Subject: Robot arm for our event fleet

We hire out equipment for trade fairs. We want a floor-standing six-axis robot arm that serves drinks in front of guests, with a double gripper for glasses and bottles. We expect to take 300 a year.

It must carry 35 kg at the flange, gripper included, with 2,538 mm reach to the wrist centre. The wrist must hold 147 N m in roll and bend and 78 N m in twist. It works ten-hour days indoors. We need at least 120°/s on the three main axes, 220°/s at the wrist, and a full circle of turn. A glass should go down within 1 mm of its place. We also put up to 10 kg of our own equipment on top of the elbow.

Glasses are 58 mm across. Half-litre bottles have a 26 mm crown, and are tipped level when full. Nothing may drop if air or power fails.

Hirers write poor programs, so an arm will sometimes run past its limits at full speed. It must then be working again the same day, with hand tools and cheap spares. Routine upkeep must not lose the axis positions.

It bolts to our stands: eight M20 studs on two crossed 320 x 400 mm rectangles, and two 12 mm pins, 195 mm to one side of the centre and 230 mm apart. The base with its sockets must stay within 600 x 800 mm, and the arm under 650 kg. Tool flange to ISO 9409-1-80-6-M8. Our cabinet has six 200 V servo amplifiers; air is 5 bar.

The works cost should stay near 25,000 euros without the cabinet. The maker is a foundry and machine works. Its lathes take 600 mm between centres, and it has no gear grinder or bevel generator.

The designer's answer:

## What full stretch asks

The payload weighs 343 N. Links of 1,150 mm and 1,225 mm, with offsets of 145 mm at the shoulder and 210 mm at the elbow, give 145 + 1,150 + √(1,225² + 210²) = 2,538 mm.

With the links' own weight I estimate a holding torque of 3,200 N m at the shoulder and 1,000 N m at the elbow. The customer's 10 kg adds about 130 and 20 N m. Ten-hour days mean that rated torque must cover this, not peak torque.

The other hard case is an overrun at top speed. I estimate 3.45 kJ at the turn's stop and 570 J at the elbow's.

## Where the weight and the cables go

| Choice | Taken | Rejected | Why it loses |
|---|---|---|---|
| Wrist motors | above the elbow, with shafts through the forearm | at the wrist | 22.5 kg × 9.81 × 1.16 m = 256 N m more, and the elbow has about 205 to spare |
| Lower arm | beside the forearm's plane | in that plane | the forearm could not fold past it |
| Cables across the turn | up through a hollow reducer | loop round the base | at 250 mm radius a full circle needs 1.6 m of slack, sweeping near guests |
| Turn stop | dog that pushes a sliding block | the same block fixed | it would stop the turn at ±136.5° |
| Large links | sand castings | milled from solid | most of each block would become chips, against the cost aim |

The lower arm steps outward on its way up. Its inner face moves from 102 to 175 mm off the forearm's plane, where the wrist-motor box, 143 mm to that side, swings past.

## Six drives

All reducers are bought cycloidal units with their own main bearings. Each motor has a brake. The motor column allows for 20% losses, and 30% in the wrist.

| Axis | To hold, N m | Motor through gears, N m | Reducer, N m | Speed |
|---|---|---|---|---|
| Turn | no weight | 18.6 × 122 × 0.8 = 1,815 | 1,960 | 180°/s |
| Shoulder | 3,330 | 28.4 × 171 × 0.8 = 3,885 | 3,724 | 140°/s |
| Elbow | 1,020 | 12 × 129 × 0.8 = 1,238 | 1,225 | 178°/s |
| Roll | 147 | 5.4 × 85.5 × 0.7 = 323 | 270 | 250°/s |
| Bend | 147 | 5.4 × 82.6 × 0.7 = 312 | 270 | 250°/s |
| Twist | 78 | 5.4 × 48.9 × 0.7 = 185 | 120 | 360°/s |

The turn's peak of 4,380 N m crosses the shoulder's bearing at full stretch; that bearing is rated for 7,050. A blow on the turn's stop brings up to 70 kN × 0.196 m = 13.7 kN m, most of it through the same bearing, which is too much. At the roll bearing the payload brings 147 + 343 × 0.75 = 404 N m of 1,660. The shoulder's peak of 9,300 N m is more than the turn bearing's 8,820, so the controller must hold the shoulder well below its peak.

## Links that the elbow can afford

The elbow has 205 N m in hand, which is 17 kg at the wrist centre. Iron weighs 2.7 times as much as aluminium, so every casting beyond the shoulder is in A356-T6. Base and head stay in iron, because their weight sits low and near the turn's axis.

The arm's hollow beam is 98 mm deep at its thinnest, with 20 mm walls. Across its core hole the turn's whole peak gives about 25 MPa (4.38 kN m × 55 mm / 9.8 × 10⁶ mm⁴), before the rise at the hole's edge; the stop's blow gives up to 77, so that edge has to be worked out. The hub round the upper shoulder screws sees an estimated 41 MPa, so the core ends above them and leaves that metal solid.

## Gears without a grinder

All teeth are straight: spur teeth are hobbed, mitre teeth milled gap by gap, and both are polished after hardening. Bought ground and spiral gears would run more quietly, but six reducers already take much of the cost aim.

The twist shaft would be 987 mm long and the lathe takes 600, so it is two 493 mm halves with a splined coupling. The bend shaft is split likewise. Most splines slide in grease, so the line pulls apart for service.

## Stops that are spent and replaced

Mild steel tubes fold up and are thrown away. A turn tube should fold at about 70 kN over 56 mm, which takes 3.9 kJ. The drive's peak alone pushes with 4,380 / 0.196 = 22 kN and leaves it whole. An elbow cup should take 38 kN × 19 mm = 720 J. If the drives push on through the blow, they add 22 kN × 56 mm = 1.2 kJ and 25 kN × 19 mm = 0.5 kJ, too much for both. The sliding block lets the turn reach ±182° before it stops. The shoulder has two rubber buffers, whose energy at full speed is not proven: about 3.45 × (140 / 180)² = 2.1 kJ over 13 mm takes 160 kN and bursts them.

## Cables and air

The 31 mm trunk rises through a guide tube with 45 mm grommets, 47% filled. It is free for 760 mm between its clamps, so half a turn twists it 180 / 0.76 = 237° a metre. It bows on 105 mm radius at each end. No tie may go on this run, since the cores must slip. Loose runs of 580 and 780 mm cross shoulder and elbow.

A box behind the base holds the sockets and a battery board. The model wires only one battery socket on it; a second has to be added, so that the new cell goes in before the old one comes out.

## Grip without air

Springs close both grippers and air opens them; closing by air would drop the glass when the supply fails. The glass fingers' vees close to 2 × 28.5 × cos 14° = 55.3 mm and open to 64 at the tips. With each vee 1 mm further out they would close to 57.2 mm, and an undersized glass would be loose. The bottle fingers' 35° vees are 22 mm thick. At 120 N a jaw they resist 120 × tan 35° × 22 mm = 1.8 N m without friction. A full bottle held level needs 0.9 kg × 9.81 × 0.15 m = 1.3 N m.

## What is made of what

| Pieces | Material | Process, and what it asks |
|---|---|---|
| Base; turning head | cast iron; ductile iron | sand cast, milled; 1.2° draft, 3 mm stock on machined faces |
| Arm, casing, housings, forearm, gear cover | A356-T6 | the same, heat-treated before milling |
| Gears | 16MnCr5 | turned, toothed, case-hardened, polished, seats ground |
| Shafts, couplings | 42CrMo4 | turned and splined; room for the hob to run out |
| Stop slide, dog, elbow stopper | C45 | milled from blocks |
| Crush tubes; cups | S235 | sawn; turned |
| Panels, brackets | S235; two in S355 | laser cut, at most one bend |
| Fingers | 6061-T6 for glasses, acetal for bottles | milled |

At 300 a year patterns pay for themselves; dies for castings this large would not.

## Assembly and service

The base comes first, then the turn reducer, stop slide and head. The shoulder reducer, two large motors and lower arm follow. Casing and wrist are built on the bench. The wrist's splines are turned into mesh through the open motor seats, and then the wrist motors go in. The harness is then drawn down the guide tube, before the panel, the base's covers and the gripper go on. Every reducer has a grease inlet and an outlet beyond it; the twist's outlet lies behind the gripper, which comes off first.

## Check against the brief

| Target | Verdict |
|---|---|
| 35 kg at 2,538 mm | reach met; holding torques are estimates within the ratings, to be tested |
| Wrist moments | met: 270, 270 and 120 N m rated |
| Full circle | met: ±180° |
| Speeds | to be tested: the drives are rated for 140°/s or more, and 250°/s or more at the wrist, but lifting at 120°/s at full stretch takes 3,330 × 2.1 / 0.8 = 8.7 kW from a 4.4 kW motor and 1,020 × 2.1 / 0.8 = 2.7 kW from a 1.9 kW one. Those ratings are for 1,500 rpm; the lift asks 3,330 / (171 × 0.8) = 24 of 28.4 N m at 3,420 rpm and 1,020 / (129 × 0.8) = 9.9 of 12 N m at 2,580 rpm, from motors wound for 4,000 |
| Glass within 1 mm | to be tested, once the reducers' play is known: one minute of arc at the turn is 0.74 mm at full stretch |
| 10 kg on the elbow | to be tested: by estimate the shoulder holds 3,330 of 3,720 N m and the elbow 1,020 of 1,225 |
| Bottles, loss of air or power | missed in mid-move: springs hold the grip at rest, and brakes the arm if ordered for 19.5 N m at the shoulder's motor and 7.9 at the elbow's, but a level bottle on its way down, stopped at half a g, puts 1.3 × 1.5 = 2.0 N m on a grip that resists 1.8 without friction |
| 58 mm glasses | met in size: the fingers open to 64 mm and close to 55.3 |
| Serving in front of guests | missed: nothing keeps them out of the arm's sweep until it is fenced |
| Back at work after an overrun | missed at the shoulder; at the bend, where only the castings stop each other; at the turn, whose blow overloads the shoulder's bearing; and at the elbow while the drive pushes on. Roll and twist have no stops and can tear the gripper hoses, which are cheap spares. To be tested: both folding loads and the time to change tubes |
| Axis positions kept through upkeep | not shown: it hangs on the second battery socket, still to be drawn |
| Base within 600 x 800 mm | met: 455 x 647 mm with sockets |
| Stand, tool flange | met: eight 22 mm holes on the 320 x 400 mm rectangles, two of 12 mm 195 mm out and 230 apart; six M8 on 80 mm round a 50 mm bore |
| Six 200 V amplifiers | open: the buyer has to say whether they give 25, 38, 16 and 3 × 7 A |
| Under 650 kg | to be weighed: the design aims at 573 kg |
| 25,000 euros | not costed; sand castings, straight teeth made in-house and throwaway tubes serve it |

Weak spots that stay open:

- Straight, unground teeth will be louder and wear sooner; their life at ten hours a day has to be worked out.
- The hardest downward elbow blow also bends the sheet zero pointer, so a spare must go with the cups.
- The gripper hoses flex tightly at the ends of wrist travel and are wearing parts.
- The trunk rubs in its guide tube and needs grease at each service.

To do next, since the model that follows has none of it; 1 to 4 hold up its release, 5 the first hire:

1. Replace the shoulder's buffers with crush tubes that spare the turn's bearing, and give the bend stops that fold before its castings or reducer suffer; both may cost travel. Lengthen the other tubes or cut the drive at first touch, soften the turn's until the shoulder's bearing bears the blow, and send spare gripper hoses with each arm, since roll and twist have no stops.
2. Give the bottle gripper a stronger spring, sized for the hardest stop, that 5 bar still opens.
3. Test the full-stretch lift at 120°/s; if the shoulder or elbow motor falls short or overheats, choose a stronger one that the buyer's amplifiers can drive.
4. Add the second battery socket to the battery board.
5. Fence guests off from the arm's sweep, with a serving hatch that opens only while it stands still and keeps it still until shut. The fence's distance, and how the hatch's lock and switches act on the buyer's cabinet, have to be worked out.

design.py (build123d, millimetres) builds the pieces and their assembly, and ends with product, the parts list, where each made piece names the folder of its shop programs. Part 1 of 5:

FILE: design.py
"""Six-axis handling robot, 35 kg at 2538 mm, with a double gripper for glasses and bottles.

Each link has its own frame: X along the shoulder axis, Y forward, Z up, with the lower arm upright and the forearm level.
Castings are built in their link's frame. Turned pieces are built about Z, and their z is the link's coordinate along their axis.
"""
import math
from dataclasses import dataclass, replace
from functools import cache

from build123d import *


# ---------------------------------------------------------------- kinds of feature

WAYS = {"+X": (1, 0, 0), "-X": (-1, 0, 0), "+Y": (0, 1, 0), "-Y": (0, -1, 0), "+Z": (0, 0, 1), "-Z": (0, 0, -1)}
PIPE_1_8, PIPE_1_4, PIPE_3_8 = 9.728, 13.157, 16.662  # ISO 7-1
PITCH = {3: 0.5, 4: 0.7, 5: 0.8, 6: 1, 8: 1.25, 10: 1.5, 12: 1.75, 16: 2, PIPE_1_8: 0.907, PIPE_1_4: 1.337, PIPE_3_8: 1.337}
TAP_DRILL = {3: 2.5, 4: 3.3, 5: 4.2, 6: 5, 8: 6.8, 10: 8.5, 12: 10.2, 16: 14, PIPE_1_8: 8.8, PIPE_1_4: 11.8, PIPE_3_8: 15.5}
CLEARANCE = {3: 3.4, 4: 4.5, 5: 5.5, 6: 6.6, 8: 9, 10: 11, 12: 13.5, 16: 17.5}  # ISO 273
SCREW_HEAD = {3: (5.5, 2.5), 4: (7, 3), 5: (8.5, 4), 6: (10, 5), 8: (13, 6), 10: (16, 8), 12: (18, 10), 16: (24, 14)}  # ISO 4762: head, key
BEARINGS = {6004: (20, 42, 12), 6806: (30, 42, 7), 6808: (40, 52, 7), 6810: (50, 65, 7), 6900: (10, 22, 6), 6902: (15, 28, 7), 6912: (60, 85, 13)}  # ISO 15
# Groove, its width, thickness, back, lug. The small ones are DIN 471; those beside thin bearings are SW snap rings, which have no lugs and touch the inner ring only.
CIRCLIPS = {10: (9.6, 1.1, 1, 1.8, 3.3), 15: (14.3, 1.1, 1, 2.2, 3.6), 30: (29, 1.6, 1.5, 2.3, 0), 40: (39, 1.6, 1.5, 2.3, 0), 50: (48.8, 1.6, 1.5, 2.3, 0)}
WASHERS = {8: (8.4, 15, 1.6), 10: (10.5, 20, 2), 16: (17, 30, 3)}  # ISO 7092 and 7089, 300 HV: they keep a class 12.9 screw under 250 MPa on aluminium
TOOTHED_WASHERS = {5: (5.3, 10, 0.6), 6: (6.4, 11, 0.7), 8: (8.4, 15, 0.8)}  # DIN 6798 A
LEAD_IN = 0.5  # chamfer on seats and turned edges
RAMP = (2, 30)  # length and angle of the lead-in that an O-ring passes; its mouth is 1.1 wider than the ring
STOCK = 3  # on cast faces that are machined
DRAFT = 1.2
SLIP = 0.04  # comes off a spigot that slides in
PRESS = 0.04  # goes onto one that is pressed in
SEAT = 0.01  # interference of a bearing's tight ring
EASE = 0.02  # play of its other ring, so that no bearing is pressed home through its balls
DIAMOND_FIT = (0.02, 0.03)  # by which a diamond pin's shank is over its size (p6), and its head under (e7)
SPLINE_PLAY = 0.03  # between the flanks of a spline and its hub
# What comes off each gear's teeth. A motor's mesh has 0.2 of backlash, and keeps 0.08 when pilot, dowels and hardening all close it
MOTOR_THINNING, WRIST_THINNING, MITRE_THINNING = 0.1, 0.075, 0.1
RUBBER_PRESS = 0.3  # by which a rubber rim is sold larger than its bore
CORD, GLAND = 3, (4, 2.4)  # an O-ring's cord, and the width and depth of its groove: squeezed 20%, filled to 74%
FINE_CORD, REBATE = 2, (2.7, 1.5)  # the same in the corner round a pilot: squeezed 25%, filled to 78%
PLAY = 0.05  # between the parts of a bought unit
LEG_CORNER = 6  # radius at the end of a bent leg
DRILL_POINT = 0.3  # length of a 118 degree point, in diameters


def point(way, level, u=0, v=0):
    """The point at a level along an axis; u and v are the other two of x, y, z, in that order."""
    return Vector({"X": (level, u, v), "Y": (u, level, v), "Z": (u, v, level)}[way[-1]])


def facing(way, level=0, u=0, v=0):
    """The plane through that point which looks along the way."""
    return Plane(point(way, level, u, v), x_dir=point(way, 0, 1, 0), z_dir=WAYS[way])


def polar(radius, angle, centre=(0, 0)):
    return (centre[0] + radius * math.cos(math.radians(angle)), centre[1] + radius * math.sin(math.radians(angle)))


def on_circle(d, angles, centre=(0, 0)):
    return tuple(polar(d / 2, angle, centre) for angle in angles)


def bolt_circle(d, count, start=0, centre=(0, 0)):
    return on_circle(d, [start + 360 * k / count for k in range(count)], centre)


def grid(us, vs):
    return tuple((u, v) for u in us for v in vs)


def oblong(u0, u1, v0, v1, radius=0):
    """Corners (u, v, radius) of a rectangle."""
    return ((u0, v0, radius), (u1, v0, radius), (u1, v1, radius), (u0, v1, radius))


def symmetric(*corners):
    """An outline from its half at positive v."""
    return (*((u, -v, r) for u, v, r in corners), *(corner for corner in corners[::-1] if corner[1]))


def contour(steps, edge=LEAD_IN, inside=False):
    """The (r, z) of a stepped shaft or bore, with its outer corners chamfered."""
    start, *rest = steps
    side = -1 if inside else 1
    radii = [d / 2 for d, _ in rest]
    levels = [start, *(z for _, z in rest)]
    chain = []
    for k, r in enumerate(radii):
        for near, z, way in ((k - 1, levels[k], 1), (k + 1, levels[k + 1], -1)):
            step = side * (r - radii[near]) if 0 <= near < len(radii) else edge
            size = step if step < 1.2 * edge else edge
            chain += [(r - side * size, z), (r, z + way * size)][::way] if size > 0 and r else [(r, z)]
    return [spot for k, spot in enumerate(chain) if not k or math.dist(spot, chain[k - 1]) > 1e-6]


@dataclass(frozen=True)
class Blank:
    """A lathe piece: outer and inner contour as (r, z), and grooves as (diameter, from, width, shaft)."""
    outside: tuple
    inside: tuple = ()
    grooves: tuple = ()


def blank(outside, inside=None, grooves=(), edge=LEAD_IN):
    return Blank(tuple(contour(outside, edge)), tuple(contour(inside, edge, True)) if inside else (), grooves)


def mitre_blank(mitre, hub, inside=None, grooves=()):
    rear = blank((mitre.back - 2, (99, mitre.back), *hub), inside, grooves)
    return replace(rear, outside=(*mitre.blank, *rear.outside[4:]))


def ramped(piece, way, length=1.2):
    """The same, with a short ramp for a thin O-ring in the mouth at its start (way 1) or its end (way -1)."""
    (_, z), (r, _), *rest = piece.inside[::way]
    return replace(piece, inside=((r + length * math.tan(math.radians(RAMP[1])), z), (r, z + way * length), *rest)[::way])


def journal(number, tight=True):
    """The seat for that bearing's inner ring."""
    return BEARINGS[number][0] + (SEAT if tight else -EASE)


def housing(number, tight=False):
    """The seat for its outer ring."""
    return BEARINGS[number][1] - (SEAT if tight else -EASE)


def milled(pilot):
    """The seat for a bought unit's pilot where it is too large for the boring head: 0.1 of play in all."""
    return pilot + 0.1 - SLIP


def ring_groove(shaft, start):
    return ((CIRCLIPS[shaft][0], start, CIRCLIPS[shaft][1], shaft),)


@dataclass(frozen=True)
class Holes:
    """Like holes in a face that looks along the way. Kinds: drill, tap, ream, flat (a counterbore), seat (a fit with a lead-in),
    sealed (a seat with a ramp for an O-ring), gland (the groove for an O-ring of that bore)."""
    kind: str
    d: float
    way: str
    level: float
    depth: float
    spots: tuple = ((0, 0),)
    through: bool = False

    @property
    def floor(self):
        return self.level - self.depth * sum(WAYS[self.way])

    @property
    def drilled(self):
        """Depth of the tap drill."""
        return self.depth + 3 * PITCH[self.d]

    def places(self, frame=Location(), lift=0):
        return [frame * facing(self.way, self.level, *spot).offset(lift).location for spot in self.spots]

    def clear(self, level, depth, way=None):
        """The clearance holes that match these tapped ones."""
        return Holes("drill", CLEARANCE[self.d], way or self.way, level, depth, self.spots, True)

    def sunk(self, level, depth, way=None, washers=False):
        """The counterbores for their screws' heads, or for the washers under these."""
        d = WASHERS[self.d][1] + 1.5 if washers else math.floor(SCREW_HEAD[self.d][0] * 1.1 + 0.9)
        return Holes("flat", d, way or self.way, level, depth, self.spots)

    def threads(self):
        return [{"male": False, "d": self.d, "pitch": PITCH[self.d], "from": list(point(self.way, self.level, *spot)), "to": list(point(self.way, self.floor, *spot))} for spot in self.spots]


def gland(bore, way, level, centre=(0, 0)):
    return Holes("gland", bore, way, level, GLAND[1], (centre,))


def zero_hole(way, level, spot, depth=12, through=False):
    """A gauge pin passes from this hole into its mate in the next link when their axis stands at zero."""
    return Holes("ream", 6, way, level, depth, (spot,), through)


def zero_mark(way, level, spot):
    """A dimple that faces its mate at a wrist axis's zero. It tells the motor's turn; the encoder keeps the angle within that turn without a battery."""
    return Holes("drill", 3, way, level, 1, (spot,))


def rebate(pilot, way, level, spots=((0, 0),)):
    return Holes("flat", pilot + 2 * REBATE[0], way, level, REBATE[1], spots)


@dataclass(frozen=True)
class Land:
    """A milled face: a disc (size is its diameter) or a rectangle (u, v) with the cutter's corners. What stands on it is cut away."""
    way: str
    level: float
    size: object
    centre: tuple = (0, 0)
    height: float = 8
    cutter: float = 50


@dataclass(frozen=True)
class Teeth:
    """Involute teeth, 20 degrees, from start to end along Z."""
    module: float
    count: int
    start: float = 0
    end: float = 0
    backlash: float = 0.03  # comes off each tooth's thickness

    @property
    def radius(self):
        return self.module * self.count / 2

    @property
    def tip(self):
        return self.module * (self.count + 2)

    @property
    def root(self):
        return self.module * (self.count - 2.5)

    @property
    def bore(self):
        """Of a hub with these teeth inside, before broaching."""
        return self.module * (self.count - 1.6)

    @property
    def relief(self):
        """Of the neck behind a spline."""
        return round(self.root - 0.15, 1)

    def half_angle(self, r):
        """Half a tooth's thickness at that radius, in degrees."""
        pressure = math.radians(20)
        roll = math.acos(min(self.radius * math.cos(pressure) / r, 1))
        return math.degrees((math.pi * self.module / 2 - self.backlash) / (2 * self.radius) + math.tan(pressure) - pressure - math.tan(roll) + roll)


@dataclass(frozen=True)
class Mitre:
    """Straight mitre teeth; the apex is at the origin and the hub toward +Z."""
    module: float
    count: int
    front: float
    back: float

    @property
    def radius(self):
        return self.module * self.count / 2

    @property
    def blank(self):
        """Face cone and back cone, as (r, z)."""
        rise = self.module * math.sqrt(0.5)
        r, z = self.radius + rise, self.radius - rise
        return [(r * self.front / z, self.front), (r, z), (2 * self.radius - self.back, self.back)]

    @property
    def flank(self):
        """Root, middle and tip of the flank at +Y of the gap that lies on +X, at the heel."""
        spur = Teeth(self.module, self.count * math.sqrt(2), backlash=MITRE_THINNING)
        spots = [polar(r, 180 / spur.count - spur.half_angle(r)) for r in (spur.root / 2, spur.radius, spur.tip / 2 + 0.2)]
        return [Vector(u * math.sqrt(0.5), v, 2 * self.radius - u * math.sqrt(0.5)) for u, v in spots]

    @property
    def flank_arc(self):
        return Edge.make_three_point_arc(*self.flank)


@dataclass(frozen=True)
class Key:
    """A DIN 6885 A key on the +X side of a shaft."""
    shaft: float
    width: float
    height: float
    length: float
    middle: float

    @property
    def floor(self):
        return self.shaft / 2 - 0.6 * self.height

    @property
    def roof(self):
        """Of the hub's keyway."""
        return self.floor + self.height + 0.3


@dataclass(frozen=True)
class Motor:
    """An AC servo motor: flange face on z = 0, shaft toward +Z, sockets on +X."""
    side: float
    pilot: float
    pilot_h: float
    bolt_d: float
    screw: int
    flange: float
    frame: float
    brake: float
    encoder: float
    shaft_l: float
    key: Key
    end_screw: int
    plug: int
    ribs: int = 0  # along a round brake housing; without them it is eight-sided

    def spots(self, centre=(0, 0)):
        return bolt_circle(self.bolt_d, 4, 45, centre)

    @property
    def end_hole(self):
        return Holes("tap", self.end_screw, "+Z", self.shaft_l, 24)

    @property
    def power_socket(self):
        return facing("+X", self.side / 2 + 10, 0, 26 - self.frame)

    @property
    def encoder_socket(self):
        return facing("+X", 52, 0, -self.frame - self.brake - 13)


@dataclass(frozen=True)
class Sheet:
    """Sheet on z = 0. With a leg (height, v0, v1) it is bent up at u = 0, the leg's outer face."""
    thickness: float
    corners: tuple
    holes: tuple = ()
    windows: tuple = ()
    leg: tuple = ()
    leg_holes: tuple = ()

    @property
    def bend_radius(self):
        return math.ceil((1.25 if self.thickness < 7 else 1.85) * self.thickness)


@dataclass(frozen=True)
class Sector:
    """Part of a ring about the origin, so many degrees to either side of +Y, with rounded corners."""
    inner: float
    outer: float
    half: float
    corner: float

    @property
    def sketch(self):
        with BuildSketch() as sector:
            Circle(self.outer)
            Circle(self.inner, mode=Mode.SUBTRACT)
            Polygon((0, 0), *on_circle(4 * self.outer, (90 - self.half, 90, 90 + self.half)), align=None, mode=Mode.INTERSECT)
            fillet(sector.vertices(), self.corner)
        return sector.sketch


@dataclass(frozen=True)
class Crush:
    """A mild steel tube that folds up under a blow, and is renewed after it. One stands in either side of a block at +Y of the joint's axis.
    Its own axis lies at a height, and touches the circle of that radius at an angle from +Y; its tip reaches past that point."""
    d: float
    bore: float
    length: float
    seat_d: float
    seated: float
    radius: float
    angle: float
    height: float
    tip: float

    @property
    def face(self):
        return self.tip - self.length + self.seated

    @property
    def seats(self):
        """Each seat, and the angle by which it is turned about the joint's axis."""
        return [(Holes("flat", self.seat_d, way, side * self.face, self.seated, ((self.radius, self.height),)), -side * self.angle) for way, side in (("+X", 1), ("-X", -1))]

    def flank(self, outward, corner):
        """A corner of the block, on the face round the seat at +X."""
        return (*polar(self.face, -self.angle, polar(self.radius + outward, 90 - self.angle)), corner)

    def places(self, frame):
        return [seat.places(frame * Rot(Z=angle), -self.seated)[0] for seat, angle in self.seats]


@dataclass(frozen=True)
class Stopper:
    """A steel block on z = 0 with two crush tubes. Its foot is sunk in a pocket of the link, which takes the blow; the screws only hold it down."""
    crush: Crush
    half_head: tuple
    foot: tuple  # wide, long, and its middle's distance from the axis
    sunk: float
    step: float
    height: float
    taps: Holes
    screw_seat: float

    @property
    def head_outline(self):
        return (*self.half_head, *((-u, v, r) for u, v, r in self.half_head[::-1] if u))

    @property
    def foot_outline(self):
        wide, long, middle = self.foot
        return oblong(-wide / 2, wide / 2, middle - long / 2, middle + long / 2, 8)

    @property
    def cuts(self):
        seats = self.taps.sunk(self.height, self.height - self.screw_seat)
        return seats, self.taps.clear(self.screw_seat, self.screw_seat + self.sunk)

    @property
    def pocket(self):
        wide, long, middle = self.foot
        return Land("+Z", -self.sunk, (wide + 0.1, long + 0.1), (0, middle), self.sunk, 15.875)


# ---------------------------------------------------------------- axes and pose

SHOULDER_Y, SHOULDER_Z = 145, 540
LOWER_ARM = 1150
ELBOW_RISE = 210
FOREARM = 1225
WRIST_LENGTH = 175
POSE = {"turn": 0, "shoulder": 0, "elbow": -16, "roll": 95, "bend": -60, "twist": -12}
TRAVEL = {"turn": (-180, 180), "shoulder": (-90, 135), "elbow": (-80, 206), "roll": (-360, 360), "bend": (-125, 125), "twist": (-360, 360)}
OVERRUN = 2  # the stoppers of turn and elbow meet so many degrees past the controller's limits
SHOULDER_AXIS = (SHOULDER_Y, SHOULDER_Z)
ROLL_AXIS = (0, ELBOW_RISE)

# ---------------------------------------------------------------- motors, gears and shafts

TURN_MOTOR = Motor(180, 114.3, 3, 200, 12, 18, 130, 38, 30, 79, Key(35, 10, 8, 50, 48), 12, 40)
SHOULDER_MOTOR = replace(TURN_MOTOR, frame=162, brake=46, encoder=34, end_screw=8, ribs=36)
ELBOW_MOTOR = Motor(130, 110, 5, 145, 8, 12, 130, 36, 30, 50, Key(22, 6, 6, 32, 30), 6, 23)
WRIST_MOTOR = replace(ELBOW_MOTOR, frame=105, brake=45, encoder=35, shaft_l=46, key=Key(19, 6, 6, 28, 28), end_screw=8)

TURN_PINION, CENTRE_GEAR = Teeth(2.5, 25, 280, 309, 0.12), Teeth(2.5, 87, 282, 307, 0.12)
TWIST_PINION, TWIST_WHEEL = Teeth(1.5, 57, 145, 159, MOTOR_THINNING), Teeth(1.5, 63, 146, 158, MOTOR_THINNING)  # the bend pinion passes this wheel with 2.25 to spare
BEND_PINION, BEND_WHEEL = Teeth(1.5, 50, 160, 174, MOTOR_THINNING), Teeth(1.5, 70, 161, 173, MOTOR_THINNING)
ROLL_PINION, ROLL_WHEEL = Teeth(1.5, 24, 175, 189, MOTOR_THINNING), Teeth(1.5, 76, 176, 188, MOTOR_THINNING)
CROSS_GEAR, IDLER_GEAR, LAY_GEAR = Teeth(1.5, 32, 80, 90, WRIST_THINNING), Teeth(1.5, 36, 79, 92, WRIST_THINNING), Teeth(1.5, 24, 80, 90, WRIST_THINNING)
BEND_MITRE, TWIST_MITRE = Mitre(2.5, 27, 26, 37.5), Mitre(2.5, 17, 15, 24.5)
ROLL_SPLINE, BEND_SPLINE, TWIST_SPLINE = Teeth(0.8, 43, 0, 13), Teeth(0.8, 29, 0, 11), Teeth(0.5, 20, 0, 13)  # their tips pass under the seals' lips
REDUCTION = {"turn": 35, "shoulder": 171, "elbow": 129, "roll": 27, "bend": 59, "twist": 59}
SPLINE_NECK = 22.5  # a spline and the relief in which the hob runs out
# The bend and twist shafts are longer than the lathe, so each is two halves
# Each coupling is bonded to one half, in the open on the bench. All other splines slide in grease between shoulders, so the line pulls apart.
# With the meshes they leave 0.9, 1 and 4 minutes of arc at roll, bend and twist, 0.15 at the fingers.
ROLL_SHAFT, BEND_SHAFT, TWIST_SHAFT = (38.1, 29.1, 258), (28, 17.575, 476), (11.95, 0, 493)  # outside, bore, length
# An O-ring on a land behind each bend shaft's front spline keeps the grease in the hub's mouth
BEND_LAND, BEND_MOUTH, LAND_RING = (25.3, 8), (25.4, 16), 22
LAND_RING_Z = BEND_SHAFT[2] - SPLINE_NECK - 2.8
ROLL_SHAFT_Y, BEND_SHAFT_Y, TWIST_SHAFT_Y = 196, 172, 136
SHAFT_GAP = 1
BEND_SHAFTS_Y = (BEND_SHAFT_Y, BEND_SHAFT_Y + BEND_SHAFT[2] + SHAFT_GAP)
TURN_SEAL, BEND_MITRE_SEAL, CENTRE_SEAL = (70, 90, 10), (38, 50, 7), (12, 18, 5)
STEADY_BUSH = (12, 18, 12)  # one in each bend shaft, so that the twist shafts whirl at 6000 rpm, twice their top speed
BUSH_SEAT = (STEADY_BUSH[1], 20)
THRUST_CAGE = (35, 52, 2)  # between the twist gear and the bend gear, which so keep each other's bearings in their seats
CROSS_SHIM, BEND_SHIM = (15, 21, 0.5), (17, 24, 1)  # their thickness is chosen to set the mitres' backlash
COUPLING_L = 2 * SPLINE_NECK

TURN_MOTOR_ANGLE = 210
WRIST_MOTOR_ANGLES = {"roll": 0, "bend": 132.5, "twist": 227.5}
TURN_MOTOR_AT = polar(TURN_PINION.radius + CENTRE_GEAR.radius, TURN_MOTOR_ANGLE)
WRIST_PAIRS = {"roll": (ROLL_PINION, ROLL_WHEEL), "bend": (BEND_PINION, BEND_WHEEL), "twist": (TWIST_PINION, TWIST_WHEEL)}
WRIST_MOTOR_AT = {axis: polar(pinion.radius + wheel.radius, WRIST_MOTOR_ANGLES[axis], ROLL_AXIS) for axis, (pinion, wheel) in WRIST_PAIRS.items()}
IDLER_Y = CROSS_GEAR.radius + IDLER_GEAR.radius
LAY_Y = IDLER_Y + IDLER_GEAR.radius + LAY_GEAR.radius
CROSS_KEY, BEND_KEY, TWIST_KEY = Key(15, 5, 5, 12, 82.5), Key(17, 5, 5, 25, 84), Key(12, 4, 4, 16, 42)
CROSS_THREAD = (12, 1, 92, 98)  # diameter, pitch, from, to

TURN_CASE, TURN_CARRIER = (165, (260, 210), (347, 226), (300, 252)), (165, (240, 180), (200, 226), (284, 262))
SHOULDER_CASE, SHOULDER_CARRIER = (40, (276, 78), (325, 99), (280, 150)), (40, (236, 58), (200, 128), (245, 163))
ELBOW_CASE, ELBOW_CARRIER = (46, (200, 72), (244, 96), (208, 124)), (46, (176, 60), (150, 105), (182, 131))
ROLL_CASE, ROLL_CARRIER = (440, (136, 456), (168, 470), (138, 499)), (440, (116, 452), (100, 499.1), (138, 520))
BEND_CASE, BEND_CARRIER = (74.1, (160, 96), (198, 103), (160, 107)), (58, (100, 62), (158, 74), (144, 96), (150, 104))
TWIST_CASE, TWIST_CARRIER = (124, (100, 132), (128, 142), (104, 158)), (124, (88, 131), (76, 148), (90, 161))
CENTRE_GEAR_STEM = (186, (90, 200), (100, 215), (90, CENTRE_GEAR.start))
ROLL_INPUT = (432, (46, 462), (52, 474), (46, 505))
BEND_INPUT, TWIST_INPUT = (BEND_CARRIER[1][1], (30, 76), (36, 88), (30, 100)), (TWIST_CASE[0], (22, 132), (27, 141), (22, 149))
RING_AT = {"shoulder": 70, "elbow": 64, "roll": 449, "twist": 127.5}  # the O-ring round each case's pilot
CARRIER_GLANDS = {  # on the face that is screwed to the link
    "turn": gland(235, "+Z", TURN_CARRIER[-1][1]), "shoulder": gland(140, "+Z", SHOULDER_CARRIER[-1][1]), "elbow": gland(128, "+Z", ELBOW_CARRIER[-1][1]),
    "bend": gland(142, "-Z", BEND_CARRIER[1][1]), "twist": gland(28, "+Z", TWIST_CARRIER[-1][1]),
}
# Ducts through the wrist's carriers lead the grease across their gears to an outlet beyond them
ROLL_CARRIER_PLUG = Holes("tap", PIPE_1_8, "-X", -ROLL_CARRIER[-1][0] / 2, 10, ((0, 508),), True)
ROLL_DUCTS = (ROLL_CARRIER_PLUG, replace(ROLL_CARRIER_PLUG, kind="flat", d=5, depth=30), Holes("flat", 6, "-Z", ROLL_CARRIER[0], 72, ((-40, 0),)))
BEND_DUCTS = (Holes("flat", 8, "-Z", BEND_CARRIER[0], BEND_CASE[-1][1] - BEND_CARRIER[0], bolt_circle(56, 3)), Holes("flat", 70, "+Z", BEND_CARRIER[-1][1], 2))
TWIST_DUCTS = (Holes("flat", 5, "-Z", TWIST_CARRIER[0], 28, bolt_circle(34, 3)), Holes("flat", 40, "-Z", 150, 4))

# ---------------------------------------------------------------- stoppers

# An overrun at top speed, full stretch and rated load brings 3.45 kJ to the turn's stop. A tube folds at about 70 kN over 56, which takes 3.9 kJ
TURN_CRUSH = Crush(d=31.75, bore=26.15, length=90, seat_d=32, seated=8, radius=196, angle=25, height=23, tip=30)
# The dog bears on its foot alone: its shoulder stands clear of the table
DOG = Stopper(TURN_CRUSH, (TURN_CRUSH.flank(-24, 2), TURN_CRUSH.flank(21, 2)), foot=(58, 30, 197), sunk=10, step=0.4, height=44,
              taps=Holes("tap", 12, "+Z", -10, 18, grid((-12, 12), (197,)), True), screw_seat=28)
# The elbow's brings 570 J. A cup folds at about 38 kN over 19, which takes 720 J; its closed end spreads that force on the arm's lug
ELBOW_CRUSH = Crush(d=18.9, bore=14.5, length=40, seat_d=19, seated=6, radius=121.5, angle=23, height=50, tip=10)
CUP_HOLE = Holes("flat", ELBOW_CRUSH.bore, "-Z", 0, ELBOW_CRUSH.length - 4)
STOPPER = Stopper(ELBOW_CRUSH, ((0, 112.5, 50), ELBOW_CRUSH.flank(-12.5, 1), ELBOW_CRUSH.flank(13, 3), (24, 173, 8)), foot=(46, 48, 148), sunk=6, step=36, height=69,
                  taps=Holes("tap", 10, "+Z", -6, 22, grid((-12, 12), (136, 160))), screw_seat=54)


FOOT, FOOT_T, BASE_H = 455, 30, 210
BOX_W, BOX_BACK, BOX_TOP, BASE_WALL = 260, -380, 195, 14
PANEL_Z, LID_Y = 103, -282
BASE_CLAMP_Y = -232
BRANCH_D, BUNDLE_D, TRUNK_D, SLEEVE_D = 16, 23, 31, 36  # one motor's leads, the harness above and below the head, and its sleeve on the lower arm
WIDE_SLEEVE = f"grey sleeve {SLEEVE_D - 1}"  # of soft cloth, loose round the cores, so that it follows the tight bow with the arm laid back
# The trunk rises along the turn's axis and takes the turn by twisting. One bow leads it up from the base's floor, another over to the riser clamp
BOW_R, BOW_Z = 105, (137, 345)  # their radius, and the heights between which it runs straight


def saddle_span(d):
    """From the middle of a saddle clamp to each of its screws."""
    return d / 2 + (11 if d > 20 else 8)


ANCHOR_SPOTS = grid((-160, 160), (-200, 200)) + grid((-200, 200), (-160, 160))
TURN_CASE_TAPS = Holes("tap", 12, "+Z", BASE_H, 27, bolt_circle(324, 16, 11.25))
PANEL_TAPS = Holes("tap", 6, "-Y", BOX_BACK, 12, grid((-110, 110), (30, PANEL_Z, 176)) + grid((0,), (28, 178)))
LID_TAPS = Holes("tap", 6, "+Z", BOX_TOP, 16, grid((-108, 108), (LID_Y - 72, LID_Y + 72)), True)
BASE_CLAMP_TAPS = Holes("tap", 6, "-Z", 0, BASE_WALL, grid((-saddle_span(TRUNK_D), saddle_span(TRUNK_D)), (BASE_CLAMP_Y,)), True)
EARTH_TAPS = Holes("tap", 6, "-Z", 0, 21, grid((-78,), (-251, -283, -315)), True)  # for the supply, the lower arm and the panel
EARTH_SEATS = Holes("flat", 24, "+Z", EARTH_TAPS.floor, STOCK, EARTH_TAPS.spots)  # faced, and masked when the base is painted
BASE_RECESS = Holes("flat", 384, "-Z", 0, 10)
BASE_COVER_TAPS = Holes("tap", 6, "-Z", BASE_RECESS.floor, 12, bolt_circle(362, 4, 45))
# The dog's tubes push a slide to either end of a curved groove in the base's shelf, which stops the turn after a little more than a full circle.
# The head's table keeps the slide in its groove
STOP_PLAY, GROOVE_DEPTH, SLIDE_H, SHELF_Z = 0.25, 20, 65, 172
SLIDE, SHELF = Sector(176, 218, 9, 5), Sector(150, 233, 70, 10)
DOG_REACH = TURN_CRUSH.angle + math.degrees(math.atan(TURN_CRUSH.tip / (TURN_CRUSH.radius - TURN_CRUSH.d / 2)))
STOP_TRAVEL = round(DOG_REACH + OVERRUN + SLIDE.half, 1)
GROOVE = Sector(SLIDE.inner - STOP_PLAY, SLIDE.outer + STOP_PLAY, STOP_TRAVEL + SLIDE.half, SLIDE.corner)
TURN_ZERO = (-172, 80)
JACKING_HOLES = Holes("drill", 9, "+Z", BASE_H + STOCK, 42, bolt_circle(284, 4, 45), True)  # for pushing the reducer out
PANEL_LAND = Land("-Y", BOX_BACK, (310, 240), (0, 98))
BASE_DOWELS = Holes("ream", 12, "-Z", 0, FOOT_T, grid((195,), (-115, 115)), True)
BASE_CUTS = (
    Land("-Z", 0, (490, 650), (0, -78)), BASE_RECESS, BASE_COVER_TAPS, BASE_CLAMP_TAPS, EARTH_TAPS,
    Holes("drill", 22, "-Z", 0, FOOT_T, ANCHOR_SPOTS, True), BASE_DOWELS,
    Land("+Z", BASE_H, 2 * SHELF.outer + 6), Land("+Z", BOX_TOP, (310, 220), (0, -298)), Holes("flat", 40, "+Z", FOOT_T, 2, ANCHOR_SPOTS),
    Holes("seat", milled(TURN_CASE[1][0]), "+Z", BASE_H, 38, through=True), TURN_CASE_TAPS, LID_TAPS, EARTH_SEATS,
)
BASE_DRILLING = (PANEL_TAPS, zero_hole("+Z", BASE_H, TURN_ZERO))
TURN_CASE_PLUG = Holes("tap", PIPE_1_8, "+X", TURN_CASE[2][0] / 2, 10, ((0, 218),), True)  # grease goes in here, under the gears, and out at the head's hub

# ---------------------------------------------------------------- turning head

TABLE_D, TABLE_Z, TABLE_TOP, HUB_TOP = 450, 256, 284, 330
PEDESTAL, PEDESTAL_TOP = 200, 430
BOSS_D, BOSS_BACK, BOSS_FACE = 332, -10, SHOULDER_CASE[1][1]
GEAR_ROOF, GUIDE_D, GUIDE_BORE, GUIDE_FOOT, GUIDE_RING_Z = 312, 54, 47.6, 164, 176
HEAD_SPOTS = on_circle(256, (-82.5, -67.5, -37.5, -24, -10.5, 3, 16.5, 30, 112.5, 127.5, 142.5, 157.5))
TURN_CARRIER_TAPS = Holes("tap", 12, "+Z", TURN_CARRIER[-1][1], 28, HEAD_SPOTS)
HEAD_PILOT = Holes("seat", milled(TURN_CARRIER[-1][0]), "-Z", TABLE_Z, 6)
GEAR_BORE = Holes("flat", 226, "-Z", HEAD_PILOT.floor, 46)  # milled, so that the carrier's O-ring has a land of 4 whatever the core does
HEAD_SEATS = Holes("flat", 24, "+Z", HUB_TOP, 2, HEAD_SPOTS)
TURN_MOTOR_TAPS = Holes("tap", 12, "+Z", PEDESTAL_TOP, 26, TURN_MOTOR.spots(TURN_MOTOR_AT))
TURN_SEAL_SEAT = Holes("seat", TURN_SEAL[1], "+Z", PEDESTAL_TOP - 4, 12, (TURN_MOTOR_AT,))
SHOULDER_CASE_TAPS = Holes("tap", 12, "+X", BOSS_FACE, 27, bolt_circle(302, 16, 0, SHOULDER_AXIS))
SHOULDER_MOTOR_TAPS = Holes("tap", 12, "-X", BOSS_BACK, 26, SHOULDER_MOTOR.spots(SHOULDER_AXIS))
SHOULDER_SEAL_SEAT = Holes("seat", 72, "-X", BOSS_BACK + 4, 10, (SHOULDER_AXIS,))
HEAD_BRACKET_TAPS = Holes("tap", 8, "-Z", TABLE_Z, TABLE_TOP - TABLE_Z, grid((188,), (-92, -48)), True)
RISER_AT = (22, -194)
RISER_TAPS = replace(HEAD_BRACKET_TAPS, spots=grid((54,), (-205, -183)))
PEDESTAL_CLAMP = (-30, 350)  # y, z
PEDESTAL_CLAMP_TAPS = Holes("tap", 4, "-X", -218, 10, bolt_circle(2 * saddle_span(BRANCH_D), 2, 90, PEDESTAL_CLAMP))
REAR_STOP_TAP = Holes("tap", 8, "+Z", 412, 14, ((137, -127),))
FRONT_STOP = Location((56, 265, 342), (-45, 0, 0))  # meets the arm's lug just past +135
FRONT_STOP_TAP = Holes("tap", 8, "+Z", 0, 14)
HEAD_PLUGS = (
    Holes("tap", PIPE_1_4, "-X", -220, 30, ((TURN_MOTOR_AT[1], 380),), True), Holes("tap", PIPE_3_8, "+Z", HUB_TOP, 22, ((88, -20),), True),
    Holes("tap", PIPE_1_4, "+Y", 311, 42, ((36, 568),), True), Holes("tap", PIPE_3_8, "-Y", -21, 42, ((36, 512),), True),
)
DOG_POCKET = replace(DOG.pocket, way="-Z", level=TABLE_Z + DOG.sunk, centre=(0, -DOG.foot[2]))
DOG_TAPS = replace(DOG.taps, way="-Z", level=DOG_POCKET.level, spots=tuple((x, -y) for x, y in DOG.taps.spots))
SHOULDER_ZERO, FIN_FACE = 207, 18  # the pin's distance from the axis, and the fin that holds it
BOSS_PAD_TAP = Holes("tap", 8, "+Z", 692, 12, ((1, 104),))
TABLE_ZERO = zero_hole("+Z", TABLE_TOP, TURN_ZERO, TABLE_TOP - TABLE_Z, True)
HEAD_DRILLING = (*HEAD_PLUGS, REAR_STOP_TAP, BOSS_PAD_TAP, TABLE_ZERO, zero_hole("+X", FIN_FACE, (SHOULDER_Y, SHOULDER_Z + SHOULDER_ZERO), FIN_FACE, True))
RIM_TAPS = (HEAD_BRACKET_TAPS, RISER_TAPS, replace(HEAD_BRACKET_TAPS, d=12, spots=on_circle(396, (105, 125, 145, 165))))
HEAD_CUTS = (
    Land("-Z", TABLE_Z, TABLE_D + 20, height=10), *RIM_TAPS, DOG_POCKET, DOG_TAPS, HEAD_PILOT, GEAR_BORE, replace(GEAR_BORE, level=GEAR_BORE.floor, depth=GEAR_ROOF - GEAR_BORE.floor),
    Holes("seat", GUIDE_D, "-Z", GEAR_ROOF, HUB_TOP - GEAR_ROOF, through=True), Holes("drill", 12.5, "-Z", HEAD_PILOT.floor, 68, HEAD_SPOTS, True),
    Land("+Z", PEDESTAL_TOP, (204, 204), TURN_MOTOR_AT), Holes("seat", milled(TURN_MOTOR.pilot), "+Z", PEDESTAL_TOP, 4, (TURN_MOTOR_AT,)), TURN_SEAL_SEAT,
    TURN_MOTOR_TAPS, HEAD_SEATS,
    Land("+X", BOSS_FACE, 350, SHOULDER_AXIS), Holes("sealed", milled(SHOULDER_CASE[1][0]), "+X", BOSS_FACE, 40, (SHOULDER_AXIS,)), SHOULDER_CASE_TAPS,
    Land("-X", BOSS_BACK, 270, SHOULDER_AXIS, cutter=40), Holes("seat", milled(SHOULDER_MOTOR.pilot), "-X", BOSS_BACK, 4, (SHOULDER_AXIS,)), SHOULDER_SEAL_SEAT, SHOULDER_MOTOR_TAPS,
    Land("-X", PEDESTAL_CLAMP_TAPS.level, (24, 50), PEDESTAL_CLAMP, 3, 15.875), PEDESTAL_CLAMP_TAPS,
)

# ---------------------------------------------------------------- lower arm

# Along the arm, inner face, outer face, half width, inner and outer corner radius.
ARM_ROWS = (
    (0, 102, 210, 172, 6, 12), (25, 102, 210, 170, 6, 12), (55, 102, 212, 163, 6, 12), (95, 102, 242, 150, 8, 16), (190, 102, 242, 117, 24, 24),
    (260, 102, 242, 103, 36, 28), (540, 102, 242, 102, 36, 28), (570, 109, 242, 102, 36, 28), (625, 129, 243, 102, 36, 28), (735, 167, 272, 101, 34, 28),
    (775, 175, 273, 101, 34, 28), (930, 175, 273, 102, 34, 28), (1000, 163, 273, 108, 34, 28), (1030, 152, 271, 110, 28, 28),
    (1075, 144, 230, 112, 12, 28), (1120, 144, 194, 112, 6, 28), (LOWER_ARM, 144, 192, 112, 6, 28),
)
ARM_WALL = 20
ARM_STEP_X, ARM_STEP_D = 189, 304  # the hub's outer part is set back
ARM_NECK_X, ARM_NECK_D = 126, 216
CORE_PLUG_D = 65
CORE_PLUG_SEATS = (Holes("seat", CORE_PLUG_D, "-X", 102, 13, ((0, 300),)), Holes("seat", CORE_PLUG_D, "-X", 175, 13, ((0, 860),)))
CLUSTERS = (90, 210, 330)
SHOULDER_M10 = Holes("tap", 10, "+Z", SHOULDER_CARRIER[-1][1], 24, on_circle(226, [a + b for a in CLUSTERS for b in (-28, -14, 0, 14, 28)]))
SHOULDER_M16 = Holes("tap", 16, "+Z", SHOULDER_CARRIER[-1][1], 30, on_circle(168, [a + b for a in CLUSTERS for b in (-12, 12)]))
ELBOW_M10 = Holes("tap", 10, "+Z", ELBOW_CARRIER[-1][1], 22, on_circle(150, [b - a for a in CLUSTERS for b in (-27, -9, 9, 27)]))
ARM_ELBOW_M10 = replace(ELBOW_M10, way="+X", spots=tuple((y, z + LOWER_ARM) for y, z in ELBOW_M10.spots))
ARM_SEATS = (SHOULDER_M10.sunk(245, 52, "+X", washers=True), SHOULDER_M16.sunk(245, 57, "+X", washers=True), ARM_ELBOW_M10.sunk(193, 20, washers=True))
GUARD_SCREW_Y = (-22, 50)
GUARD_TAPS = (Holes("tap", 8, "+X", 249, 16, grid(GUARD_SCREW_Y, (267,))), Holes("tap", 8, "+X", 277, 16, grid(GUARD_SCREW_Y, (897,))))
POINTER_TAPS = Holes("tap", 6, "-X", 156, 15, grid((-12, 12), (978,)))
ARM_PADS = ((137, 242, 182, 220, -128), (182, 278, 952, 986, -116))  # on the rear face: x0, x1, z0, z1, y
ARM_PAD_SEAT = Land("-Y", ARM_PADS[0][4] - 1, 24, (230, 201), cutter=15.875)  # a low boss is faced for the screw's head
ARM_PAD_TAPS = (Holes("tap", 12, "-Y", ARM_PAD_SEAT.level, 20, (ARM_PAD_SEAT.centre,)), Holes("tap", 6, "-Y", ARM_PADS[1][4], 12, grid((216, 238), (969,))))
NAMEPLATE_AT, NAMEPLATE_T, NAMEPLATE_SPOTS = (-102, 181, 567), 0.76, grid((-22, 22), (-20, 20))  # y, x, z; thickness; rivets
RIVET_HOLES = Holes("drill", 2.5, "-Y", NAMEPLATE_AT[0] - NAMEPLATE_T, 8, tuple((NAMEPLATE_AT[1] + x, NAMEPLATE_AT[2] + z) for x, z in NAMEPLATE_SPOTS))
# Grease goes in on the motor's side of the shoulder and of the elbow, and drives the old grease through the reducer and out here
ARM_PLUGS = (Holes("tap", PIPE_3_8, "+X", ARM_ROWS[0][2], 22, ((0, -20),), True), Holes("tap", PIPE_3_8, "+X", ARM_ROWS[-1][2], 26, ((0, LOWER_ARM + 30),), True))
SHOULDER_LUG_X, ELBOW_LUG_X, ELBOW_LUG_Z = 40, 110, 1017
SHOULDER_LUG_Y, SHOULDER_LUG_Z = 40, (198, 252)
ELBOW_ZERO = (-34, -150)
ARM_ZEROS = (zero_hole("-X", SHOULDER_LUG_X, (0, SHOULDER_ZERO)), zero_hole("-X", 162, (ELBOW_ZERO[0], LOWER_ARM + ELBOW_ZERO[1])))
ARM_CUTS = (
    Holes("seat", milled(SHOULDER_CARRIER[-1][0]), "-X", 156, 7), Land("-X", ARM_NECK_X, 220, (0, LOWER_ARM), 20, 15.875),
    Holes("seat", milled(ELBOW_CARRIER[-1][0]), "-X", ARM_NECK_X, 5, ((0, LOWER_ARM),)), *CORE_PLUG_SEATS, Land("-X", POINTER_TAPS.level, (76, 62), (0, 984), 8, 15.875),
)
ARM_DRILLING = (SHOULDER_M10.clear(SHOULDER_M10.level, 80, "-X"), SHOULDER_M16.clear(SHOULDER_M16.level, 80, "-X"), ARM_ELBOW_M10.clear(ELBOW_M10.level, 58, "-X"),
                POINTER_TAPS, RIVET_HOLES, *ARM_PLUGS, *ARM_ZEROS)
GUARD_LANDS = tuple(Land("+X", taps.level, (150, 56), (0, taps.spots[0][1]), 8, 15.875) for taps in GUARD_TAPS)

# ---------------------------------------------------------------- elbow casing, motor plate and roll housing

RING_D, RING_BACK, RING_FACE = 256, 30, ELBOW_CASE[1][1]
GEARBOX = ((-136, 76, 16), (66, 76, 20), (143, 138, 20), (143, 282, 20), (60, 346, 30), (-136, 346, 16))  # x, z, radius
CHIN = ((60, -62), (136, -54, 40), (190, 22, 50), (190, 140), (60, 140))  # y, z, radius
MOTOR_FACE, GEARBOX_FRONT, DRUM_D, DRUM_FACE = 108, 183, 256, 205
# Two webs lead the forearm's load from gearbox and chin into the ring, and leave no sharp crotch. They stand back from the ring's face, clear of the pointer
WEB_BACK, WEB_FACE, WEB_R, WEB_ANGLE = 14, 70, RING_D / 2 - 1, -65
UPPER_WEB = ((0, 0), (0, WEB_R), (MOTOR_FACE - STOCK, WEB_R, 12), (MOTOR_FACE - STOCK, 141), (110, 141), (110, 0))  # y, z, radius
UPPER_WEB_PLAN = ((RING_BACK, 0), (RING_BACK, 40), (WEB_BACK, 100), (WEB_BACK, 110), (WEB_FACE, 110), (WEB_FACE, 0))  # x, y
LOWER_WEB = ((0, 0), polar(WEB_R, WEB_ANGLE), (138, -46))  # y, z
LOWER_WEB_FRONT = ((WEB_FACE, -130), (RING_BACK + 2, -130), (20, -56, 30), (-20, -56), (-20, 0), (WEB_FACE, 0))  # x, z, radius
CASING_SIDE, POST_TOP = -132, 382
PLATE_FACE = 12
CABLE_ARM_ANGLE, RING_LUG_ANGLE = 23, 127
ELBOW_CASE_TAPS = Holes("tap", 8, "+X", RING_FACE, 20, bolt_circle(226, 16, 11.25))
PLATE_TAPS = Holes("tap", 8, "-X", RING_BACK, 20, bolt_circle(220, 8, 22.5))
WRIST_MOTOR_TAPS = Holes("tap", 8, "-Y", MOTOR_FACE, 15, sum((WRIST_MOTOR.spots(at) for at in WRIST_MOTOR_AT.values()), ()))  # they end short of the twist bearing's seat
DRUM_TAPS = Holes("tap", 8, "+Y", DRUM_FACE, 19, bolt_circle(228, 8, 22.5, ROLL_AXIS))
DRUM_SEAT = Holes("seat", 200, "+Y", DRUM_FACE, 4, (ROLL_AXIS,))
DOWEL_ANGLES = (0, 135)  # a round dowel, and a diamond pin that is relieved toward it
HOUSING_DOWELS = Holes("ream", 8, "-Y", DRUM_FACE, 9, on_circle(234, DOWEL_ANGLES))  # they hold the wheels at their distance from the motors
DRUM_DOWELS = replace(HOUSING_DOWELS, way="+Y", depth=12, spots=tuple((x, z + ELBOW_RISE) for x, z in HOUSING_DOWELS.spots))
TWIST_BEARING_SEAT = Holes("seat", housing(6004), "+Y", 143, 12, (ROLL_AXIS,))
POST_TAPS = Holes("tap", 8, "+Z", POST_TOP, 16, grid((-48, 48), (130, 165)))
STAY_TAPS = Holes("tap", 6, "-X", CASING_SIDE, 12, grid((138, 166), (322,)))
VALVE_TAPS = Holes("tap", 4, "-X", CASING_SIDE, 10, grid((146,), (185, 235)))
USER_SOCKET_TAPS = Holes("tap", 4, "-X", CASING_SIDE, 10, grid((140, 170), (104,)))
CABLE_ARM_SPOTS = ((42, 148), (42, 174))
CABLE_ARM_TAPS, STOPPER_TAPS = (replace(taps, way="+X", level=RING_FACE + taps.level, spots=tuple(polar(u, CABLE_ARM_ANGLE - 90, polar(v, CABLE_ARM_ANGLE)) for u, v in taps.spots))
                                for taps in (Holes("tap", 8, "+Z", 0, 16, CABLE_ARM_SPOTS), STOPPER.taps))
STOPPER_POCKET = replace(STOPPER.pocket, way="+X", level=STOPPER_TAPS.level)  # turned about the elbow's axis
PINION_WELLS = (Holes("flat", 82, "-Y", MOTOR_FACE + 6, 62, (WRIST_MOTOR_AT["bend"],)), Holes("flat", 92, "-Y", MOTOR_FACE + 6, 60, (WRIST_MOTOR_AT["twist"],)))
CASING_WALLS = (Land("+Z", POST_TOP, (160, 110), (0, 146)), Land("-X", CASING_SIDE, (110, 310), (146, 210)))

RING_BACK_LANDS = (Land("-X", RING_BACK, 243), Land("-X", RING_BACK + REBATE[1], ELBOW_CASE[1][0] + 2 * REBATE[0]))
DRUM_GLAND = gland(206, "+Y", DRUM_FACE, ROLL_AXIS)
WRIST_MOTOR_REBATES = rebate(WRIST_MOTOR.pilot, "-Y", MOTOR_FACE, tuple(WRIST_MOTOR_AT.values()))
GEARBOX_PLUG = Holes("tap", PIPE_1_8, "+X", 143, 23, ((150, ELBOW_RISE),), True)  # grease goes in here, and out at the roll housing
CASING_DRILLING = (POST_TAPS, PLATE_TAPS, STAY_TAPS, VALVE_TAPS, USER_SOCKET_TAPS, GEARBOX_PLUG, zero_hole("+X", 48, ELBOW_ZERO, 16, True))
CASING_CUTS = (
    Land("+Y", DRUM_FACE, 280, ROLL_AXIS), DRUM_SEAT, Holes("flat", 124, "+Y", DRUM_SEAT.floor, 58, (ROLL_AXIS,)), TWIST_BEARING_SEAT,
    Holes("flat", 34, "+Y", TWIST_BEARING_SEAT.floor, 0.5, (ROLL_AXIS,)), DRUM_GLAND, DRUM_TAPS, DRUM_DOWELS,
    Land("-Y", MOTOR_FACE, (170, 310), (-74, 210), 5), Land("-Y", MOTOR_FACE, (240, 280), (60, 283), 20),
    WRIST_MOTOR_REBATES, Holes("seat", milled(WRIST_MOTOR.pilot), "-Y", WRIST_MOTOR_REBATES.floor, 4.5, WRIST_MOTOR_REBATES.spots),
    *PINION_WELLS, Holes("flat", 28, "-Y", PINION_WELLS[0].floor, 11, (WRIST_MOTOR_AT["bend"],)), Holes("flat", 44, "-Y", MOTOR_FACE + 6, 88, (WRIST_MOTOR_AT["roll"],)), WRIST_MOTOR_TAPS,
    Land("+X", RING_FACE, 262, height=5, cutter=40), Land("+X", RING_FACE, (110, 190), (150, -5), 15, 40),
    Holes("sealed", milled(ELBOW_CASE[1][0]), "+X", RING_FACE, RING_FACE - RING_BACK + STOCK, through=True), ELBOW_CASE_TAPS, CABLE_ARM_TAPS,
)
MOTOR_PLATE = blank((PLATE_FACE, (240, RING_BACK), (ELBOW_CASE[1][0] - SLIP, 36)), (PLATE_FACE, (ELBOW_MOTOR.pilot, 18), (60, 31), (50, 36)))
ELBOW_MOTOR_TAPS = Holes("tap", 8, "-Z", PLATE_FACE, 15, ELBOW_MOTOR.spots())
PLATE_PLUG = Holes("tap", PIPE_1_8, "-Z", PLATE_FACE, 24, ((-84, 0),), True)
PLATE_SEATS = PLATE_TAPS.sunk(PLATE_FACE, 8, "-Z")
MOTOR_PLATE_CUTS = (PLATE_SEATS, PLATE_TAPS.clear(PLATE_SEATS.floor, 10, "-Z"), ELBOW_MOTOR_TAPS, PLATE_PLUG)

HOUSING_D, HOUSING_FLANGE, HOUSING_END, HOUSING_PAD = 162, 219, ROLL_CASE[1][1], 88
ROLL_CASE_TAPS = Holes("tap", 6, "+Y", HOUSING_END, 18, bolt_circle(152, 16, 11.25))
HOUSING_SEATS = Holes("flat", 16, "+Y", HOUSING_FLANGE + 1, 3, bolt_circle(228, 8, 22.5))
ROLL_BEARING_SEAT = Holes("seat", housing(6810), "-Y", 192, 14)
ROLL_CIRCLIP_ROOM = Holes("flat", 62, "-Y", ROLL_BEARING_SEAT.floor, 17, through=True)
ROLL_CASE_SEAT = Holes("sealed", milled(ROLL_CASE[1][0]), "+Y", HOUSING_END, 18)
HOUSING_SPIGOT = (ROLL_BEARING_SEAT.level, (80, DRUM_SEAT.floor + 0.5), (DRUM_SEAT.d - 3 * SLIP, DRUM_FACE))
HOUSING_DUCTS = Holes("drill", 10, "-Y", HOUSING_SPIGOT[1][1], 27, bolt_circle(100, 2, 90), True)  # for the grease
HOUSING_PLUG = Holes("tap", PIPE_1_8, "-X", -HOUSING_D / 2, 20, ((420, 0),), True)  # the gearbox's outlet, and the roll reducer's inlet
HOUSING_MARK = zero_mark("-Z", -HOUSING_D / 2 - 3, (0, HOUSING_END - 5))
SIDE_CLAMP, SIDE_CLAMP_ANGLE = (315, 0), 45  # holds the harness clear of the lower arm when the forearm is laid right back
SIDE_CLAMP_TAPS = Holes("tap", 6, "+X", 90, 12, bolt_circle(2 * saddle_span(BUNDLE_D), 2, SIDE_CLAMP_ANGLE, SIDE_CLAMP))
RAIL_TAPS = Holes("tap", 8, "+Z", HOUSING_PAD, 16, grid((-14, 14), (275, 415)))
HOUSING_FLANGE_CUTS = (HOUSING_SEATS, replace(HOUSING_SEATS, d=8).clear(HOUSING_SEATS.floor, HOUSING_SEATS.floor - DRUM_FACE))
ROLL_HOUSING_CUTS = (Land("+Y", HOUSING_END, HOUSING_D + 20), ROLL_CASE_SEAT, ROLL_CASE_TAPS, Land("+Z", HOUSING_PAD, (90, 190), (0, 345), 6, 40), RAIL_TAPS,
                     Land("+X", SIDE_CLAMP_TAPS.level, 90, SIDE_CLAMP), SIDE_CLAMP_TAPS)

# ---------------------------------------------------------------- forearm and wrist (y from the wrist centre)

FOREARM_END, FOREARM_SEAT, FLUTE_END = 479 - FOREARM, ROLL_CARRIER[-1][1] - FOREARM, -640
FOREARM_PROFILE = ((79, FOREARM_END - STOCK), (77, -630, 150), (51, -480, 300), (50, -225, 300), (60, -100, 200), (60, 24, 30), (48, 49))  # radius, y, blend
FOREARM_ROOM = ((68, FOREARM_END - 60), (68, FOREARM_SEAT - STOCK), (42, FOREARM_SEAT - STOCK), (40, -610), (19, -590), (19, -565), (39, -540), (39, -170), (21, -130), (21, -47), (28, -40), (38, -40), (38, 34), (34, 36), (34, 110))
NECK_FLAT, NECK_PAD, NECK_SIDE, NOSE = 45, 48, -49, 46
RIB, FLUTE_D = 24, 103
BEND_FLANGE_D, BEND_FLANGE_BACK, BEND_FACE, SLEEVE_FACE = 160, 46, BEND_CARRIER[1][1], -44
ROLL_CARRIER_TAPS = Holes("tap", 8, "+Z", ROLL_CARRIER[-1][1], 18, on_circle(124, [a + b for a in (45, 135, 225, 315) for b in (-16, 0, 16)]))
BEND_TAPS = Holes("tap", 8, "+X", BEND_FACE, 19, bolt_circle(128, 12, 15))
BEND_CARRIER_SEATS = BEND_TAPS.sunk(BEND_CARRIER[-1][1], 13, "+Z")  # the screws go two diameters into the forearm
SLEEVE_TAPS = Holes("tap", 4, "-X", SLEEVE_FACE, 9, bolt_circle(69, 4, 45))
COLLAR_TAP = Holes("tap", 6, "+Z", NECK_PAD, 24, ((0, -63),), True)
STEADY_Y = BEND_SHAFT_Y + BEND_SHAFT[2] + SHAFT_GAP / 2 - FOREARM  # the bearing in the middle of the long shafts
STEADY_KIND = ", 2RS, greased for life"  # the forearm's hollow is dry, so this bearing keeps its own grease
HOSE_PAD = (-58, -250)  # x, y; well behind the wrist, so that the hoses leave their clamp in an easy bow
HOSE_CLAMP_D = 13
CUFF_PAD, CUFF_SEAM = -81, -684  # z of the two pads, and y of the groove between them
FOREARM_MARKS = (zero_mark("-Z", CUFF_PAD, (0, FOREARM_END + 10)), zero_mark("-X", NECK_SIDE, (-56, 0)))
HOSE_TAPS = Holes("tap", 4, "-X", HOSE_PAD[0], 10, grid(HOSE_PAD[1:], (-saddle_span(HOSE_CLAMP_D), saddle_span(HOSE_CLAMP_D))))
SLEEVE_REBATE = rebate(50, "-X", SLEEVE_FACE)
CUFF_HOLE = Holes("drill", 12, "-X", -FOREARM_PROFILE[0][0], 10, ((ROLL_CARRIER_PLUG.spots[0][1] - FOREARM, 0),), True)  # over the roll reducer's outlet plug
NOSE_PLUG = Holes("tap", PIPE_1_8, "-Z", -NECK_PAD, 14, ((-8, 10),), True)  # the bend's grease leaves here, after the reducer and the mitres
FOREARM_CUTS = (
    Land("-Y", FOREARM_END, 180), Holes("flat", 142, "-Y", FOREARM_END, 35), Holes("seat", milled(ROLL_CARRIER[-1][0]), "-Y", FOREARM_END + 35, 6),
    Holes("seat", housing(6806), "-Y", -593, STEADY_Y + 593 + 4),
    Holes("seat", 75, "+Y", NOSE, 12),
    Land("+X", BEND_FACE, 180), Holes("seat", BEND_CARRIER[1][0], "+X", BEND_FACE, 5), Holes("flat", 75, "+X", BEND_FACE - 5, 35), BEND_TAPS,
    Holes("flat", 80, "-X", NECK_SIDE - 1, 6), SLEEVE_REBATE, Holes("seat", 50, "-X", SLEEVE_REBATE.floor, 18.5, through=True), SLEEVE_TAPS, HOSE_TAPS,
)
NOSE_LAND = Land("+Y", NOSE, (120, 150), (-15, 0), 40)
NECK_BORES = (Holes("flat", housing(6808), "+Y", -40, 44), Holes("flat", 50, "+Y", -84, 16))
FOREARM_SCREW_HOLES = ROLL_CARRIER_TAPS.clear(FOREARM_SEAT, FLUTE_END - FOREARM_SEAT + 4, "-Y")
FLUTE_SEATS = tuple(Land(way, 52 * sum(WAYS[way]), (16, 68) if "X" in way else (68, 16), (FLUTE_END + 8, 0) if "X" in way else (0, FLUTE_END + 8), 30, 15.875)
                    for way in ("+Z", "+X", "-Z", "-X"))  # with the forearm turned 45 degrees about its axis
